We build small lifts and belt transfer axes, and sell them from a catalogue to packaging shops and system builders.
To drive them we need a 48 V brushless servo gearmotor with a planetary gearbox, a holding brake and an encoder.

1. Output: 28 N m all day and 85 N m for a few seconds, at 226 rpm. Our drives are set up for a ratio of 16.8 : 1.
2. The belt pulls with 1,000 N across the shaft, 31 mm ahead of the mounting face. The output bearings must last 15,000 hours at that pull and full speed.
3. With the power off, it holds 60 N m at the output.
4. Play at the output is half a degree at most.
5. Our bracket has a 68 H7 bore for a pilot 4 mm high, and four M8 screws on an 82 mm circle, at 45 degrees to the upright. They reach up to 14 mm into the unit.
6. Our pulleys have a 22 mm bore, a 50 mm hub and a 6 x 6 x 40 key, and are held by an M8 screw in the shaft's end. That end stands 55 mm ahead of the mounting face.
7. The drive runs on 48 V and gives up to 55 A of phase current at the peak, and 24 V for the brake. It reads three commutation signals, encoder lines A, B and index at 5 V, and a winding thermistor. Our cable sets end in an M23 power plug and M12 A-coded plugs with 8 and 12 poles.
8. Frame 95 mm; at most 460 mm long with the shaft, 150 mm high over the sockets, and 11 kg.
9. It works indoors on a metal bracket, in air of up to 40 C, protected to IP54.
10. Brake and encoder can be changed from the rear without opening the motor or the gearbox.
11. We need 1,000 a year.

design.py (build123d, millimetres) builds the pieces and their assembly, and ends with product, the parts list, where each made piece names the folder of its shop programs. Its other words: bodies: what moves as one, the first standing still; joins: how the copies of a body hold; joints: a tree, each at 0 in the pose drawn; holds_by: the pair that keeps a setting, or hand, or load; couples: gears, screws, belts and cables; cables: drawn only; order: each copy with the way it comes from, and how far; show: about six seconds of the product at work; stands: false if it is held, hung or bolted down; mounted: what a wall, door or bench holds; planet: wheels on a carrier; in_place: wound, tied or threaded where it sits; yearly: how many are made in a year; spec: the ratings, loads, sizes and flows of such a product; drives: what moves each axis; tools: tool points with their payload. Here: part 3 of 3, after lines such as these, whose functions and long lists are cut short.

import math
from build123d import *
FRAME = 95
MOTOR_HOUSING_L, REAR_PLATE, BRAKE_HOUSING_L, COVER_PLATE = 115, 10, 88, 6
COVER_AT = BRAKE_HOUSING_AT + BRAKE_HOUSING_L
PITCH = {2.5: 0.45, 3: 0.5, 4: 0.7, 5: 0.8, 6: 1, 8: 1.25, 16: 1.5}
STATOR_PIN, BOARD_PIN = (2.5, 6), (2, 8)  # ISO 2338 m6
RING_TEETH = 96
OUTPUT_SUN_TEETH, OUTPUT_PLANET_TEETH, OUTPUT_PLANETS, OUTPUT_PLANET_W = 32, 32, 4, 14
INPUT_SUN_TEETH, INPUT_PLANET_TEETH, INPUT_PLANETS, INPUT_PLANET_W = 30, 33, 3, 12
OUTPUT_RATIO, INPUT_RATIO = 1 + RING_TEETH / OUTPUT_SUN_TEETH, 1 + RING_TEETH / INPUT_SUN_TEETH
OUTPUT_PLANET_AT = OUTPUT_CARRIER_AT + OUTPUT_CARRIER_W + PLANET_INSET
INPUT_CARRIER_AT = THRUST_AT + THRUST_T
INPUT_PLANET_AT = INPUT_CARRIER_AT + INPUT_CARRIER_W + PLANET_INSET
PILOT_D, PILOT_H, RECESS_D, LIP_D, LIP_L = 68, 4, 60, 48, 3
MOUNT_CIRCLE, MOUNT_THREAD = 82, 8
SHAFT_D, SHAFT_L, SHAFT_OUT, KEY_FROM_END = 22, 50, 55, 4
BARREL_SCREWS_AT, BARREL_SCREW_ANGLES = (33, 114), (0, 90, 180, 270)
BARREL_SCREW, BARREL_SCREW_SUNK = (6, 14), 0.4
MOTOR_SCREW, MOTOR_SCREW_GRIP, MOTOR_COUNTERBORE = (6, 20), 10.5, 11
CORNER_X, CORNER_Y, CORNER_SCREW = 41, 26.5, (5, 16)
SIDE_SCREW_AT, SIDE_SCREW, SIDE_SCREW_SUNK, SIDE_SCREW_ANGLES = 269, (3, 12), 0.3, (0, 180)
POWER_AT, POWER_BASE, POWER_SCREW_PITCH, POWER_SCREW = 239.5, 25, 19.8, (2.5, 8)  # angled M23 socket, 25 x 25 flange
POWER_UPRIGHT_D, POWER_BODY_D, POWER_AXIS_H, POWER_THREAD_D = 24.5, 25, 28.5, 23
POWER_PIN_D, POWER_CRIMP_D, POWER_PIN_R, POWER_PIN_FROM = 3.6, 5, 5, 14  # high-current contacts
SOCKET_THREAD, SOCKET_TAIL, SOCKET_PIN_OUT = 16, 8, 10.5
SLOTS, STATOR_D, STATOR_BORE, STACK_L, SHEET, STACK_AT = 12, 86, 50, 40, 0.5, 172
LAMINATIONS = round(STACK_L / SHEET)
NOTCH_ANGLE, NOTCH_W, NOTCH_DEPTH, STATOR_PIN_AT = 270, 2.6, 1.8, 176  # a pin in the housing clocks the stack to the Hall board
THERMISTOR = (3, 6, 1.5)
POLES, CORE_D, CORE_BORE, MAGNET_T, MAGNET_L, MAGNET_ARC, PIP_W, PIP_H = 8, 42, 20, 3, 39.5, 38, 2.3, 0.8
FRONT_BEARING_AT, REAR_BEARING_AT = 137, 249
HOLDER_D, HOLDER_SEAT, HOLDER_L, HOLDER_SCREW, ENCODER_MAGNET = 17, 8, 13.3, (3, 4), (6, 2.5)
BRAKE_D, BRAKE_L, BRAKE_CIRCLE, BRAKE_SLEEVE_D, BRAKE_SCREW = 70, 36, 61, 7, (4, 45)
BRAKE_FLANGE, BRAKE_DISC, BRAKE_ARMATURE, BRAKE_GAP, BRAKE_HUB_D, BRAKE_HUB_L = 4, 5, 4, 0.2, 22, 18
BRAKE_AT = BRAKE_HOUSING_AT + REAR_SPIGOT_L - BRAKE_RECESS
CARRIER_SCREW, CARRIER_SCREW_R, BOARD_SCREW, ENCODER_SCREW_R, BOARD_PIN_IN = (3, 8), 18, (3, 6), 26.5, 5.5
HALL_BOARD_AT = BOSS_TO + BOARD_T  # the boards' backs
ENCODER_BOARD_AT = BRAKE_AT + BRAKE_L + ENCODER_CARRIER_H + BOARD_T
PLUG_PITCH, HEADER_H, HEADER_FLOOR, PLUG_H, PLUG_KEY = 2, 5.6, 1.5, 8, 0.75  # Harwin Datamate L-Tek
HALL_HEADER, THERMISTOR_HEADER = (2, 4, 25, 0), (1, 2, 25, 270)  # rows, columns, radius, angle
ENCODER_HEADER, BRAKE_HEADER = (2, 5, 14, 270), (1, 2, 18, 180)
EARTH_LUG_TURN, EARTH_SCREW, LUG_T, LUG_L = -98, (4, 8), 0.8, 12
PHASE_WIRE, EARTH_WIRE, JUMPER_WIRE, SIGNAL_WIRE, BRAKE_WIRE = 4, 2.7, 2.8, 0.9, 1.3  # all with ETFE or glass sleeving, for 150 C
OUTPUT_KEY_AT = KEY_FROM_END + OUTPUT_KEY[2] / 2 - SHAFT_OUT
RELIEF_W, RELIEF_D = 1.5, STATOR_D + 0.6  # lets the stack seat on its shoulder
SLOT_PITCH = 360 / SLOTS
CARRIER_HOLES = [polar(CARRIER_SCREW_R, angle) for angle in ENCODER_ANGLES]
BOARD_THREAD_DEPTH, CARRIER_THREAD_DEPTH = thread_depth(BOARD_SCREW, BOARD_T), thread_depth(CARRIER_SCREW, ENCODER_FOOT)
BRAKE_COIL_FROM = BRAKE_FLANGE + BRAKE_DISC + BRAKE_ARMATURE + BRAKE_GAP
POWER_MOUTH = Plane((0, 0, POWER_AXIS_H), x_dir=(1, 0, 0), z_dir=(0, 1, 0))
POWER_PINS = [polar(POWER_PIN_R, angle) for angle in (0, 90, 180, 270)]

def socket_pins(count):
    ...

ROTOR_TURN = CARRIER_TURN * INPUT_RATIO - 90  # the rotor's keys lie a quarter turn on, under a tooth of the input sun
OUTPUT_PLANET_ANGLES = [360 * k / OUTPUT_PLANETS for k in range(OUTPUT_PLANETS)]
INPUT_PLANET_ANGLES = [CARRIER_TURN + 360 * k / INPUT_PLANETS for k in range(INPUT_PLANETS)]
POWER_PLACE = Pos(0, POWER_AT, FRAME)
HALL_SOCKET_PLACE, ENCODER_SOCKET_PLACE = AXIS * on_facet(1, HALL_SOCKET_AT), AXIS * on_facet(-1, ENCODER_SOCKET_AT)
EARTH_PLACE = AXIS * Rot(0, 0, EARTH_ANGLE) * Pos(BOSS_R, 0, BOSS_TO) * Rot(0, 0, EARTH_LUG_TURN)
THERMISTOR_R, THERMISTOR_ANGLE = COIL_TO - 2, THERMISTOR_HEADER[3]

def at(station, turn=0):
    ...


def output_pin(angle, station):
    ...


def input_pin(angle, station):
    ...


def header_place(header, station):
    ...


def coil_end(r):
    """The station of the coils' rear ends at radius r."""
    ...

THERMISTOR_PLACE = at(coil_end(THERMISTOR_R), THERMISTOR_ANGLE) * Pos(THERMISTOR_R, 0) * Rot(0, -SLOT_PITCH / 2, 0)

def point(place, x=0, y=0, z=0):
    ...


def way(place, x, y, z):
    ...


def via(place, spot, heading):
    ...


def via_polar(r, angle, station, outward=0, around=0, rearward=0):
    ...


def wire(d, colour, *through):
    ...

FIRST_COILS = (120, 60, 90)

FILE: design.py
LANES = ((36, 35.2, 223.2), (29.2, 28.5, 220.6), (32.5, 28.6, 224.6))  # each phase's jumpers: the radius of their ends, and the radius and station that they keep to
PORT_WIRES_FROM = -3.5  # below the power socket, the leads stand upright from here on


def jumper(lane, start, arc):
    sense, (end_r, r, station) = math.copysign(1, arc), lane
    ends = [via_polar(end_r, angle, coil_end(end_r) + 0.3, 0, sense, rise) for angle, rise in ((start, 0.3), (start + arc, -0.3))]
    middle = [via_polar(r, start + arc * share, station, 0, sense) for share in (0.33, 0.67) if abs(arc) > SLOT_PITCH]
    return wire(JUMPER_WIRE, "amber", ends[0], *middle, ends[1])


def into_power_socket(x, y, pin):
    """Up through the port, and round the elbow to a pin."""
    px, py = POWER_PINS[pin]
    bend_from = POWER_AXIS_H - py - (POWER_PIN_FROM - y)
    return [via(POWER_PLACE, (x, y, PORT_WIRES_FROM), (0, 0, 1)), via(POWER_PLACE, (x, y, bend_from), (0, 0, 1)), via(POWER_PLACE * POWER_MOUTH.location, (px, py, POWER_PIN_FROM), (0, 0, 1))]


def phase_lead(colour, r, angle, x, y, pin):
    """From its coil to the port in one arc."""
    start, rest = Vector(point(at(coil_end(r) + 0.3, angle), r)), into_power_socket(x, y, pin)
    chord, upright = Vector(rest[0][1]) - start, Vector(rest[0][2])
    along = chord.normalized()
    belly = (along * along.dot(upright) - upright).normalized() * chord.length / 2 * math.tan(math.radians(along.get_angle(upright) / 2))
    return wire(PHASE_WIRE, colour, ["frame", list(start), list(along * 2 * along.dot(upright) - upright)], ["frame", list(start + chord / 2 + belly), list(along)], *rest)


def into_signal_socket(place, count, pin):
    return via(place, (*socket_pins(count)[pin], -SOCKET_PIN_OUT), (0, 0, 1))


def pole_place(header, pole):
    """Poles count along the inner row, then along the outer."""
    rows, columns = header[:2]
    return PLUG_PITCH * (pole // columns - (rows - 1) / 2), PLUG_PITCH * (pole % columns - (columns - 1) / 2)


def out_of_plug(header, station, pole):
    return via(header_place(header, station), (*pole_place(header, pole), PLUG_H), (0, 0, 1))


def reverse(stop):
    return [stop[0], stop[1], [-v for v in stop[2]]]


def harness():
    wires = [jumper(lane, first + 90 * k, 90) for lane, first in zip(LANES, FIRST_COILS) for k in range(3)]
    wires += [jumper(LANES[0], FIRST_COILS[0] + 270, -SLOT_PITCH), jumper(LANES[1], FIRST_COILS[1] + 270, SLOT_PITCH)]  # to the star point
    wires += [
        phase_lead("brown", 36.5, FIRST_COILS[0] - 9, 3.6, 0.6, 0),
        phase_lead("black", 36.5, FIRST_COILS[1] + 9, -3.6, 0.6, 2),
        phase_lead("grey", 33.5, FIRST_COILS[2] - 6, 0, -1.5, 3),
        wire(EARTH_WIRE, "green", via(EARTH_PLACE, (LUG_L, 0, 2.15), (1, 0, 0)), via_polar(34.5, 108, 240, 0.05, -1, 0.7), *into_power_socket(0, 3.9, 1)),
    ]
    colours = ("red", "blue", "white", "green", "yellow", "grey", "pink", "violet", "brown", "black")
    for pole in range(7):
        x, y = pole_place(HALL_HEADER, pole)
        r = 34 + 0.5 * y  # the bow along the wall lets the plug be drawn off its header
        wires.append(wire(SIGNAL_WIRE, colours[pole], out_of_plug(HALL_HEADER, HALL_BOARD_AT, pole), via(header_place(HALL_HEADER, HALL_BOARD_AT), (x + 3.7, y + 1, 12 - 0.5 * x), (1, 0.5, 0)),
                          via_polar(r + 2, 28, 244.5 - 0.5 * x, 0, 1, -0.3), via_polar(r, 50, 239.5 - 0.5 * x, -0.1, 1, -0.7), into_signal_socket(HALL_SOCKET_PLACE, 8, pole)))
    for pole in range(THERMISTOR_HEADER[1]):
        side = 2 * pole - 1
        wires.append(wire(SIGNAL_WIRE, "white", via(THERMISTOR_PLACE, (0.6 * side, THERMISTOR[1] / 2, THERMISTOR[2] / 2), (0, 1, 0.1)),
                          via_polar(38.3, THERMISTOR_ANGLE + 17 + side, 225, 0.1, 0, 1), via_polar(37, THERMISTOR_ANGLE + 16 + side, 240, -0.1, 0, 1),
                          via_polar(29.5, THERMISTOR_ANGLE + 7 + 1.5 * side, 246.5, -1, -0.8), reverse(out_of_plug(THERMISTOR_HEADER, HALL_BOARD_AT, pole))))
    for pole in range(ENCODER_HEADER[0] * ENCODER_HEADER[1]):
        row, x = pole_place(ENCODER_HEADER, pole)
        wires.append(wire(SIGNAL_WIRE, colours[pole], out_of_plug(ENCODER_HEADER, ENCODER_BOARD_AT, pole), via(at(COVER_AT - 3 + row), (x * 0.8 - 2, -4, 0), (-0.3, 1, 0)),
                          via(at(ENCODER_BOARD_AT + 7 + row), (x * 0.55 - 12, 26, 0), (-0.3, 1, -0.6)), into_signal_socket(ENCODER_SOCKET_PLACE, 12, pole)))
    for pole in range(BRAKE_HEADER[1]):
        angle = BRAKE_HEADER[3] + 4 * (pole - 0.5)
        wires.append(wire(BRAKE_WIRE, colours[pole], via_polar(BRAKE_D / 2 - 2, angle, BRAKE_AT + BRAKE_L, 0, 0, 1), via_polar(BRAKE_HEADER[2] + 16, angle, ENCODER_BOARD_AT + PLUG_H, 0, 0, 1),
                          via_polar(BRAKE_HEADER[2] + 8, angle, ENCODER_BOARD_AT + PLUG_H + 8, -1), reverse(out_of_plug(BRAKE_HEADER, ENCODER_BOARD_AT, pole))))
    return wires


# ======== The product

def copies(name, first, last=None):
    return [f"{name}-{k}" for k in range(first, (last or first) + 1)]


def made(folder, material, finish):
    return {"folder": folder, "material": material, "finish": finish}


def bought(name, material, finish, grams, **more):
    return {"bought": name, "material": material, "finish": finish, "grams": grams, **more}


def screw(standard, size):
    return {"bought": f"{standard} M{size[0]}x{size[1]}", "finish": "zinc steel"}


def thread(male, d, pitch, start, end):
    return {"male": male, "d": d, "pitch": pitch, "from": list(start), "to": list(end)}


def connector(half, header, grams):
    return bought(f"Harwin Datamate L-Tek {half}, {header[0]} x {header[1]} poles, keyed, latching, 3 A, 125 C", "PA46", "black plastic", round(grams * header[0] * header[1], 1))


def hinge(name, on, moves, place):
    return {"name": name, "type": "hinge", "on": on, "moves": moves, "at": point(place), "axis": REARWARD}


def put(names, side, travel):
    return {"put": [names] if isinstance(names, str) else names, "from": side, "travel": travel}


def group(name, first, *steps):
    return {"group": name, "steps": [{"put": [first]}, *steps]}


def put_radially(names, angles, travel):
    return [put(name, way(at(0, angle), 1, 0, 0), travel) for name, angle in zip(names, angles)]


def put_bearing(name, k, side, travel):
    return put([f"{name} bearing outer ring-{k}", f"{name} bearing inner ring-{k}"], side, travel)


def stacked(name, first):
    return [put(copy, REARWARD, 10) for copy in copies(name, first, LAMINATIONS)]


def planet_group(stage, k):
    return group(f"{stage} planet {k}", f"{stage} planet-{k}", put([f"{stage} needle cup-{k}", f"{stage} needle cage-{k}"], FORWARD, 20))


def caged(stage, count, washer):
    """Pins, washers, planets and the cheek that shuts them in; washer is the first one's number."""
    return [put(copies(f"{stage} pin", 1, count), REARWARD, 15), put(copies("Planet washer", washer, washer + count - 1), REARWARD, 25),
            *[put(f"@{stage} planet {k}", REARWARD, 25) for k in range(1, count + 1)],
            put(copies("Planet washer", washer + count, washer + 2 * count - 1), REARWARD, 10), put(f"{stage} cheek-1", REARWARD, 10)]


REARWARD, FORWARD, UP = [0, 1, 0], [0, -1, 0], [0, 0, 1]
ALUMINIUM, EXTRUDED, GEAR_STEEL, SHAFT_STEEL = "aluminium 6061-T6", "aluminium 6063-T6", "case-hardening steel 16MnCr5", "alloy steel 42CrMo4"
FREE_CUTTING, MILD_STEEL, BRASS, BRONZE, INSULATING = "free-cutting steel 11SMnPb30", "mild steel S235", "brass C360", "phosphor bronze", "PBT-GF30 V0"
ROTOR_STEEL, RACE_STEEL, STAINLESS, LAMINATE = "steel C45", "bearing steel 100Cr6", "stainless steel 304", "FR4"
LINER_FILM = "PET"  # faced with aramid paper on both sides, class 180
LAMINATION_STEEL, BRIGHT, BLACK = "electrical steel M400-50A", "aluminium", "#262526 anodised aluminium"
BRAKE = "spring-applied servo brake 5 N m, 24 V 14 W, 120 C, bore 12, 70 h7 x 36, centring bore 25 H7"
OUTPUT_NEEDLES, INPUT_NEEDLES = "drawn cup needle bearing HK1012, 10 x 14 x 12", "drawn cup needle bearing HK1010, 10 x 14 x 10"
POWER_SOCKET = "angled circular connector M23, high-current insert, 4 pins 3.6 mm for 6 mm2, flange 25 x 25, 63 V, 60 A, 125 C, IP67"
# The signal sockets come with leads, and with a sealing ring under the flange that is not drawn
HALL_SOCKET, ENCODER_SOCKET = "screw-in connector M12 A, 8 pins, M16 x 1.5, 30 V, 2 A, 125 C, IP67", "screw-in connector M12 A, 12 pins, M16 x 1.5, 30 V, 1.5 A, 125 C, IP67"
SOCKET_THREADS = [thread(True, SOCKET_THREAD, PITCH[SOCKET_THREAD], (0, 0, -SOCKET_TAIL), (0, 0, 0))]
STAGES = (("Output", "Output shaft-1", OUTPUT_PLANETS), ("Input", "Input carrier-1", INPUT_PLANETS))  # name, carrier, planets
PLUGS = (("Hall", "Hall", HALL_HEADER), ("Thermistor", "Hall", THERMISTOR_HEADER), ("Encoder", "Encoder", ENCODER_HEADER), ("Brake", "Encoder", BRAKE_HEADER))  # name, board, header
RATIO, EFFICIENCY = OUTPUT_RATIO * INPUT_RATIO, 0.85
MOTOR_TORQUE, MOTOR_PEAK, MOTOR_RPM = 2, 6, 3800

product = {
    "name": "48 V servo gearmotor, frame 95, planetary gearbox 16.8 : 1, brake",
    "yearly": 1000,
    "pieces": {
        "Output flange": made("output_flange", ALUMINIUM, BRIGHT),
        "Ring barrel": made("ring_barrel", SHAFT_STEEL, "blackened steel"),
        "Input flange": made("input_flange", ALUMINIUM, BRIGHT),
        "Output shaft": made("output_shaft", SHAFT_STEEL, "bright steel"),
        "Inner spacer": made("inner_spacer", FREE_CUTTING, "bright steel"),
        "Spacer sleeve": made("spacer_sleeve", FREE_CUTTING, "bright steel"),
        "Outer spacer": made("outer_spacer", MILD_STEEL, "bright steel"),
        "Output planet": made("output_planet", GEAR_STEEL, "steel"),
        "Input planet": made("input_planet", GEAR_STEEL, "steel"),
        "Output sun": made("output_sun", GEAR_STEEL, "steel"),
        "Input sun": made("input_sun", GEAR_STEEL, "steel"),
        "Input carrier": made("input_carrier", SHAFT_STEEL, "steel"),
        "Output pin": made("output_pin", RACE_STEEL, "ground steel"),
        "Input pin": made("input_pin", RACE_STEEL, "ground steel"),
        "Output cheek": made("output_cheek", SHAFT_STEEL, "steel"),
        "Input cheek": made("input_cheek", SHAFT_STEEL, "steel"),
        "Thrust washer": made("thrust_washer", BRONZE, "bronze"),
        "Thrust ring": made("thrust_ring", BRONZE, "bronze"),
        "Front shield": made("front_shield", ALUMINIUM, BRIGHT),
        "Motor housing": made("motor_housing", EXTRUDED, BLACK),
        "Rear shield": made("rear_shield", ALUMINIUM, BRIGHT),
        "Brake housing": made("brake_housing", EXTRUDED, BLACK),
        "End cover": made("end_cover", ALUMINIUM, BRIGHT),
        "Stator lamination": made("stator_lamination", LAMINATION_STEEL, "steel"),
        "Insulator": made("insulator", INSULATING, "#e8e0c0 plastic"),
        "Slot liner": made("slot_liner", LINER_FILM, "#f4efdc plastic"),
        "Rotor shaft": made("rotor_shaft", ROTOR_STEEL, "bright steel"),
        "Rotor lamination": made("rotor_lamination", LAMINATION_STEEL, "steel"),
        "Balance ring": made("balance_ring", BRASS, "brass"),
        "Magnet sleeve": made("magnet_sleeve", STAINLESS, "stainless steel"),
        "Magnet holder": made("magnet_holder", BRASS, "brass"),
        "Encoder carrier": made("encoder_carrier", ALUMINIUM, BRIGHT),
        "Hall board": made("hall_board", LAMINATE, "green"),
        "Encoder board": made("encoder_board", LAMINATE, "green"),

        "Coil": bought("enamelled copper wire 0.85, class 180, 5.5 m", "copper", "copper", 28),
        "Magnet": bought("neodymium arc magnet N42SH, R24 x R21 x 39.5, 38 degrees", "neodymium", "nickel", 13),
        "Hall magnet": bought("ferrite ring magnet 46 x 18 x 4, 8 poles on its face", "ferrite", "dark grey", 27),
        "Encoder magnet": bought("neodymium disc magnet N42SH, 6 x 2.5, magnetised across, 150 C", "neodymium", "nickel", 0.5),
        "Thermistor": bought("NTC thermistor 10 k, 180 C", "epoxy", "black plastic", 0.1),
        "Brake body": bought(BRAKE, "mild steel S235", "zinc steel", 680, threads=[thread(False, 3, PITCH[3], (x, y, BRAKE_L - CARRIER_THREAD_DEPTH), (x, y, BRAKE_L)) for x, y in CARRIER_HOLES]),
        "Brake armature": bought(BRAKE, "mild steel S235", "nitrided grey steel", 98),
        "Brake disc": bought(BRAKE, "steel hub, disc with linings", "black linings", 60),
        **{f"{name} bearing {ring} ring": {"bought": f"BEARING {size}"} for name, size in (("Output", 6205), ("Front", 6203), ("Rear", 6202)) for ring in ("outer", "inner")},

        "Output needle cup": bought(OUTPUT_NEEDLES, "case-hardened sheet steel", "bright steel", 2.64),
        "Output needle cage": bought(OUTPUT_NEEDLES, "bearing steel 100Cr6 needles in a steel cage", "bright steel", 2.16),
        "Input needle cup": bought(INPUT_NEEDLES, "case-hardened sheet steel", "bright steel", 2.25),
        "Input needle cage": bought(INPUT_NEEDLES, "bearing steel 100Cr6 needles in a steel cage", "bright steel", 1.84),
        "Stator pin": {"bought": f"ISO2338 {STATOR_PIN[0]}x{STATOR_PIN[1]}", "finish": "stainless steel"},
        "Board pin": {"bought": f"ISO2338 {BOARD_PIN[0]}x{BOARD_PIN[1]}"},
        "Planet washer": bought("shim ring 10 x 16 x 0.5, steel, DIN 988", "steel strip, hardened", "steel", 0.5),
        "Shim": bought("shim ring 25 x 35 x 1, steel, DIN 988", "steel strip, cold rolled", "bright steel", 3.7),
        "Output circlip": bought("shaft circlip DIN 471 25 x 1.2, groove 23.9 x 1.3", "spring steel", "steel", 1.8, flexible=True),
        "Rotor circlip": bought("shaft circlip DIN 471 17 x 1, groove 16.2 x 1.1", "spring steel", "blackened spring steel", 0.8, flexible=True),
        "Hub circlip": bought("shaft circlip DIN 471 12 x 1, groove 11.5 x 1.1", "spring steel", "blackened spring steel", 0.5, flexible=True),
        "Flange circlip": bought("bore circlip DIN 472 52 x 2, groove 55 x 2.15", "spring steel", "blackened spring steel", 8.8, flexible=True),
        "Shield circlip": bought("bore circlip DIN 472 40 x 1.75, groove 42.5 x 1.85", "spring steel", "blackened spring steel", 5, flexible=True),
        "Output key": bought("parallel key DIN6885 A 6 x 6 x 40, steel C45", "steel C45", "bright steel", 10.9),
        "Core key": bought("parallel key DIN6885 A 6 x 6 x 32, steel C45", "steel C45", "bright steel", 8.6),
        "Sun key": bought("parallel key DIN6885 A 4 x 4 x 10, steel C45", "steel C45", "bright steel", 1.1),
        "Hub key": bought("parallel key DIN6885 A 4 x 4 x 16, steel C45", "steel C45", "bright steel", 1.9),
        "Wave washer": bought("wave spring washer for bearing 6202, 34.6 x 29 x 0.4, 60 N", "spring steel", "bright steel", 0.9, flexible=True),
        "Lip seal": bought("rotary shaft seal 17 x 30 x 7, type A, fkm", "rubber FKM", "brown rubber", 8),
        "Barrel O-ring": {"bought": "ORING 80x1.5", "material": "rubber FKM"},
        "Shield O-ring": {"bought": "ORING 83x1.5", "material": "rubber FKM"},
        "Housing O-ring": {"bought": "ORING 77x1.5", "material": "rubber FKM"},
        # All screws but the earth screw are set with medium thread lock.
        "Barrel screw": screw("ISO10642", BARREL_SCREW),
        "Motor screw": screw("ISO4762", MOTOR_SCREW),
        "Shield screw": screw("ISO7380", CORNER_SCREW),
        "Side screw": screw("ISO10642", SIDE_SCREW),
        "Cover screw": screw("ISO10642", CORNER_SCREW),
        "Brake screw": screw("ISO4762", BRAKE_SCREW),
        "Carrier screw": screw("ISO4762", CARRIER_SCREW),
        "Board screw": screw("ISO4762", BOARD_SCREW),
        "Socket screw": screw("ISO4762", POWER_SCREW),
        "Earth screw": screw("ISO4762", EARTH_SCREW),
        "Set screw": screw("ISO4026", HOLDER_SCREW),
        "Earth washer": bought("serrated lock washer DIN 6798 A 4.3", "spring steel", "zinc steel", 0.14),  # drawn without its teeth
        "Earth lug": bought("crimp ring terminal M4, bare, 2.5 mm2", "copper", "tin", 0.8),
        "Power base": bought(POWER_SOCKET, "zinc", "nickel", 20),
        "Power elbow": bought(POWER_SOCKET, "zinc", "nickel", 70),
        "Power insert": bought(POWER_SOCKET, "PA6-GF30", "black plastic", 4),
        "Power pin": bought(POWER_SOCKET, "brass", "gold", 2.9),
        "Power seal": bought(POWER_SOCKET, "rubber FKM", "black rubber", 0.2),
        "Power ring": bought(POWER_SOCKET, "rubber FKM", "black rubber", 0.2),
        "Hall socket": bought(HALL_SOCKET, "brass", "nickel", 21, threads=SOCKET_THREADS),
        "Hall insert": bought(HALL_SOCKET, "PA6-GF30", "black plastic", 3),
        "Encoder socket": bought(ENCODER_SOCKET, "brass", "nickel", 21, threads=SOCKET_THREADS),
        "Encoder insert": bought(ENCODER_SOCKET, "PA6-GF30", "black plastic", 3),
        **{f"{name} header": connector("male header", header, 0.12) for name, _, header in PLUGS},
        **{f"{name} plug": connector("female plug", header, 0.1) for name, _, header in PLUGS},
    },
    # Needle cages, planet washers and the thrust washer creep round at speeds of their own; each is listed with a neighbour
    "bodies": {
        "frame": ["Motor housing-1"],
        "output": ["Output shaft-1", "Output key-1", "Output circlip-1", "Shim-1", "Inner spacer-1", "Spacer sleeve-1", *copies("Output bearing inner ring", 1, 2),
                   *copies("Output pin", 1, 4), "Output cheek-1", *copies("Output needle cage", 1, 4), *copies("Planet washer", 1, 8)],
        "input carrier": ["Input carrier-1", "Output sun-1", "Thrust washer-1", *copies("Input pin", 1, 3), "Input cheek-1", *copies("Input needle cage", 1, 3), *copies("Planet washer", 9, 14)],
        **{f"{stage.lower()} planet {k}": [f"{stage} planet-{k}", f"{stage} needle cup-{k}"] for stage, _, count in STAGES for k in range(1, count + 1)},
        "armature": ["Brake armature-1"],
        "rotor": ["Rotor shaft-1", "Input sun-1", "Sun key-1", "Core key-1", "Rotor circlip-1", "Front bearing inner ring-1", "Rear bearing inner ring-1", *copies("Rotor lamination", 1, LAMINATIONS),
                  *copies("Magnet", 1, POLES), *copies("Balance ring", 1, 2), "Magnet sleeve-1", "Hall magnet-1", "Brake disc-1", "Hub key-1", "Hub circlip-1",
                  "Magnet holder-1", "Set screw-1", "Encoder magnet-1"],
    },
    "joins": [
        *[[f"Output bearing inner ring-{k}", "Output shaft-1", "press"] for k in (1, 2)],
        *[[f"Output bearing outer ring-{k}", "Output flange-1", "press"] for k in (1, 2)],
        ["Output key-1", "Output shaft-1", "press"],
        *[[pin, plate, "press"] for stage, carrier, count in STAGES for pin in copies(f"{stage} pin", 1, count) for plate in (carrier, f"{stage} cheek-1")],
        *[[f"{stage} needle cup-{k}", f"{stage} planet-{k}", "press"] for stage, _, count in STAGES for k in range(1, count + 1)],
        ["Thrust ring-1", "Input flange-1", "press"],
        ["Output sun-1", "Input carrier-1", "press"],
        *[[name, "Rotor shaft-1", "press"] for name in ("Input sun-1", "Sun key-1", "Core key-1", "Hub key-1", "Front bearing inner ring-1", "Rear bearing inner ring-1", *copies("Balance ring", 1, 2))],
        ["Front bearing outer ring-1", "Front shield-1", "press"],
        ["Lip seal-1", "Front shield-1", "press"],
        *[[f"{name}-{k}", f"{name}-{k + 1}", "glue"] for name in ("Stator lamination", "Rotor lamination") for k in range(1, LAMINATIONS)],  # baked bonding varnish
        *[[name, "Motor housing-1", "press"] for name in copies("Stator lamination", 1, LAMINATIONS - round(RELIEF_W / SHEET))],  # shrunk in over retaining compound, which holds when hot
        ["Stator pin-1", "Motor housing-1", "press"],
        *[[name, "Rotor shaft-1", "press"] for name in copies("Rotor lamination", 1, LAMINATIONS)],
        ["Insulator-1", "Stator lamination-1", "glue"],  # the winding's varnish
        ["Insulator-2", f"Stator lamination-{LAMINATIONS}", "glue"],
        *[[coil, insulator, "glue"] for coil in copies("Coil", 1, SLOTS) for insulator in copies("Insulator", 1, 2)],
        *[[f"Slot liner-{k}", f"Coil-{k}", "glue"] for k in range(1, SLOTS + 1)],
        ["Thermistor-1", f"Coil-{round(THERMISTOR_ANGLE / SLOT_PITCH) + 1}", "glue"],
        *[[name, "Magnet sleeve-1", "glue"] for name in (*copies("Magnet", 1, POLES), *copies("Balance ring", 1, 2))],  # each magnet is also bonded along the whole core
        *[[f"{name} insert-1", f"{name} socket-1", "press"] for name in ("Hall", "Encoder")],  # as sold
        ["Hall magnet-1", "Rotor shaft-1", "glue"],  # in a jig that clocks its poles to the keyways
        ["Encoder magnet-1", "Magnet holder-1", "glue"],
        *[[f"{name} header-1", f"{board} board-1", "solder"] for name, board, _ in PLUGS],
        *[[f"{name} plug-1", f"{name} header-1", "snap"] for name, _, _ in PLUGS],
        *[[pin, "Encoder carrier-1", "press"] for pin in copies("Board pin", 1, 2)],
    ],
    "joints": [
        hinge("output", "frame", "output", at(LIP_L)),
        *[hinge(f"output planet {k}", "output", f"output planet {k}", output_pin(angle, OUTPUT_PLANET_AT)) for k, angle in enumerate(OUTPUT_PLANET_ANGLES, 1)],
        hinge("input carrier", "frame", "input carrier", at(INPUT_CARRIER_AT)),
        *[hinge(f"input planet {k}", "input carrier", f"input planet {k}", input_pin(angle, INPUT_PLANET_AT)) for k, angle in enumerate(INPUT_PLANET_ANGLES, 1)],
        hinge("rotor", "frame", "rotor", at(FRONT_BEARING_AT)),
        {"name": "brake release", "type": "slide", "on": "frame", "moves": "armature", "at": point(at(BRAKE_AT + BRAKE_COIL_FROM)), "axis": REARWARD, "range": [0, BRAKE_GAP],
         "holds_by": ["Brake body-1", "Brake armature-1"]},  # the brake's springs close it, its coil opens it
    ],
    "couples": [
        *[{"follows": f"output planet {k}", "drive": "output", "ratio": -RING_TEETH / OUTPUT_PLANET_TEETH, "between": [f"Output planet-{k}", "Ring barrel-1"], "planet": True} for k in range(1, OUTPUT_PLANETS + 1)],
        {"follows": "input carrier", "drive": "output", "ratio": OUTPUT_RATIO, "between": ["Output sun-1", "Output planet-1"], "planet": True},
        *[{"follows": f"input planet {k}", "drive": "input carrier", "ratio": -RING_TEETH / INPUT_PLANET_TEETH, "between": [f"Input planet-{k}", "Ring barrel-1"], "planet": True} for k in range(1, INPUT_PLANETS + 1)],
        {"follows": "rotor", "drive": "input carrier", "ratio": INPUT_RATIO, "between": ["Input sun-1", "Input planet-1"], "planet": True},
    ],
    "drives": [{"joint": "output", "by": ["Stator lamination-1", "Magnet-1"], "rated": math.floor(MOTOR_TORQUE * RATIO * EFFICIENCY), "peak": math.floor(MOTOR_PEAK * RATIO * EFFICIENCY),
                "speed": round(MOTOR_RPM * 6 / RATIO), "brake": True}],
    "tools": [{"on": "Output shaft-1", "at": point(at(OUTPUT_KEY_AT)), "payload_kg": 100}],  # the rated pull of a belt or chain, across the middle of the key
    # Supply rails; all come from the servo drive in the cabinet, whose fuse and stop circuit cut the phases and the brake's 24 V:
    #   phases U, V, W: from 48 V DC, 17 A all day and 50 A for seconds, at 0.12 N m/A with warm magnets; 60 A power socket, 6 mm2 leads, four coils in series each (0.037 ohm hot), star point
    #   earth: power socket, 2.5 mm2 lead, lug and screw on a rib of the motor housing
    #   Hall latches: 5 V, 20 mA, three signals to the drive's commutation inputs; Hall socket, five wires, keyed plug on the Hall board
    #   thermistor: to the drive's temperature input, which cuts the current back from 130 C; its own keyed plug on the Hall board, then two more wires of the Hall socket
    #   encoder: 5 V, 100 mA, A, B and index as line pairs to the drive's encoder input; encoder socket, eight wires, keyed plug on the encoder board
    #   brake: 24 V, 0.6 A from the drive's brake output; encoder socket, two wires, suppressor on the encoder board, keyed plug, coil leads
    "cables": harness(),
    # A signal socket's plug goes through the port ahead of it, and turns free on its leads while the socket is screwed in.
    # All plugs and the earth screw are reached from the open rear; no lead is fast to the rear shield.
    "order": [
        {"put": ["Motor housing-1"]},
        *put_radially(["Stator pin-1"], [NOTCH_ANGLE], 10),
        group("stator", "Stator lamination-1", *stacked("Stator lamination", 2), put("Insulator-1", FORWARD, 15), put("Insulator-2", REARWARD, 15), put(copies("Slot liner", 1, SLOTS), REARWARD, 55),
              {"put": copies("Coil", 1, SLOTS), "in_place": "wound"}, put("Thermistor-1", REARWARD, 10)),
        put("@stator", FORWARD, 100),
        put("Earth lug-1", REARWARD, 25), put("Earth washer-1", REARWARD, 25), put("Earth screw-1", REARWARD, 30),
        put(["Power base-1", "Power seal-1"], UP, 10),  # the socket comes in one; its elbow is swivelled aside to reach the screws
        put(copies("Socket screw", 1, 4), UP, 15),
        put(["Power elbow-1", "Power insert-1", *copies("Power pin", 1, 4), "Power ring-1"], UP, 20),  # the pins are crimped to the leads, and clip into the insert under the lid
        put(["Hall socket-1", "Hall insert-1"], way(HALL_SOCKET_PLACE, 0, 0, 1), 20),
        group("core", "Rotor lamination-1", *stacked("Rotor lamination", 2)),
        group("front end", "Front shield-1", put("Shield O-ring-1", REARWARD, 20), put_bearing("Front", 1, REARWARD, 25), put("Shield circlip-1", REARWARD, 15)),
        # The shaft stands on the anvil throughout, and each bearing is pushed by its inner ring. The sun takes about 12 kN, so it goes on while
        # the rear bearing's shoulder is still bare for a sleeve anvil. For the lip seal the shield is backed at its rim.
        group("rotor", "Rotor shaft-1", put("Balance ring-1", REARWARD, 165), *put_radially(["Core key-1"], [ROTOR_TURN + 90], 10), put("@core", REARWARD, 165),
              *put_radially(copies("Magnet", 1, POLES), [ROTOR_TURN + 360 * k / POLES for k in range(POLES)], 20),
              put("Balance ring-2", REARWARD, 120), put("Magnet sleeve-1", REARWARD, 160), put("Hall magnet-1", REARWARD, 110),
              put("@front end", FORWARD, 75), put("Rotor circlip-1", FORWARD, 55), put("Lip seal-1", FORWARD, 55),
              *put_radially(["Sun key-1"], [ROTOR_TURN + 90], 10), put("Input sun-1", FORWARD, 25),
              put_bearing("Rear", 1, REARWARD, 85), *put_radially(["Hub key-1"], [ROTOR_TURN + 90], 10)),
        put("@rotor", FORWARD, 195),
        put(copies("Shield screw", 1, 4), FORWARD, 25),
        group("Hall board", "Hall board-1", put(["Hall header-1", "Thermistor header-1"], REARWARD, 15)),
        put("@Hall board", REARWARD, 100),
        put(copies("Board screw", 1, 3), REARWARD, 30),
        put(["Hall plug-1", "Thermistor plug-1"], REARWARD, 25),
        group("rear end", "Rear shield-1", put("Housing O-ring-1", FORWARD, 15), put("Housing O-ring-2", REARWARD, 15), put("Shim-2", FORWARD, 20), put("Wave washer-1", FORWARD, 20)),
        put("@rear end", REARWARD, 85),
        put(copies("Shield screw", 5, 8), REARWARD, 25),
        put(["Brake body-1", "Brake armature-1", "Brake disc-1"], REARWARD, 55),
        put(copies("Brake screw", 1, 3), REARWARD, 55),
        put("Hub circlip-1", REARWARD, 30),
        group("encoder target", "Magnet holder-1", put("Encoder magnet-1", REARWARD, 10)),
        put("@encoder target", REARWARD, 15),
        *put_radially(["Set screw-1"], [ROTOR_TURN + 90], 10),
        group("encoder carrier", "Encoder carrier-1", put(copies("Board pin", 1, 2), REARWARD, 10)),
        put("@encoder carrier", REARWARD, 25),
        put(copies("Carrier screw", 1, 3), REARWARD, 30),
        group("encoder board", "Encoder board-1", put(["Encoder header-1", "Brake header-1"], REARWARD, 15)),
        put("@encoder board", REARWARD, 15),  # its zero is then set to the rotor field through the pads on its back
        put(copies("Board screw", 4, 6), REARWARD, 15),
        put("Brake plug-1", REARWARD, 15),
        put("Brake housing-1", REARWARD, 90),
        *put_radially(copies("Side screw", 1, 2), SIDE_SCREW_ANGLES, 20),
        put(["Encoder socket-1", "Encoder insert-1"], way(ENCODER_SOCKET_PLACE, 0, 0, 1), 20),
        put("Encoder plug-1", REARWARD, 25),
        group("cover", "End cover-1", put("Housing O-ring-3", FORWARD, 15)),
        put("@cover", REARWARD, 15),
        put(copies("Cover screw", 1, 4), REARWARD, 25),
        group("input flange", "Input flange-1", put("Thrust ring-1", FORWARD, 15), put("Barrel O-ring-2", FORWARD, 15)),
        put("Housing O-ring-4", FORWARD, 50),
        put("@input flange", FORWARD, 50),
        put(copies("Motor screw", 1, 4), FORWARD, 40),
        *[planet_group(stage, k) for stage, _, count in STAGES for k in range(1, count + 1)],
        group("output carrier", "Output shaft-1", *caged("Output", OUTPUT_PLANETS, 1)),
        group("input carrier", "Input carrier-1", put("Output sun-1", FORWARD, 15), *caged("Input", INPUT_PLANETS, 2 * OUTPUT_PLANETS + 1), put("Thrust washer-1", FORWARD, 30)),
        group("gearbox", "Output flange-1", put("Barrel O-ring-1", REARWARD, 20), put_bearing("Output", 1, REARWARD, 55), put("Flange circlip-1", REARWARD, 40),
              put("Outer spacer-1", REARWARD, 40), put("Spacer sleeve-1", REARWARD, 40), put_bearing("Output", 2, REARWARD, 20), put("@output carrier", REARWARD, 115),
              put("Inner spacer-1", FORWARD, 65), put("Shim-1", FORWARD, 65), put("Output circlip-1", FORWARD, 60), put("Output key-1", UP, 10),
              put("Ring barrel-1", REARWARD, 65), *put_radially(copies("Barrel screw", 1, 4), BARREL_SCREW_ANGLES, 20), put("@input carrier", REARWARD, 65)),
        put("@gearbox", FORWARD, 40),  # packed with grease
        *put_radially(copies("Barrel screw", 5, 8), BARREL_SCREW_ANGLES, 20),
    ],
    "show": [{"move": {"brake release": BRAKE_GAP}, "seconds": 0.3}, {"move": {"output": 360}, "seconds": 2.8}, {"move": {"output": 0}, "seconds": 2.6}, {"move": {"brake release": 0}, "seconds": 0.3}],
    "stands": False,
    "mounted": ["Output flange-1"],
    "spec": {
        "size": [FRAME, SHAFT_OUT + COVER_AT + COVER_PLATE, None],
        "grams": 9800,
        "volts": 48,
        "ip": 54,
        "mates": [["Output flange-1", f"PCD {MOUNT_CIRCLE}"]],
        "loads": [{"joint": "output", "newton_metres": 85}, {"on": "Output shaft-1", "newtons": 1000, "way": [0, 0, -1], "at": point(at(OUTPUT_KEY_AT))}],
    },
}
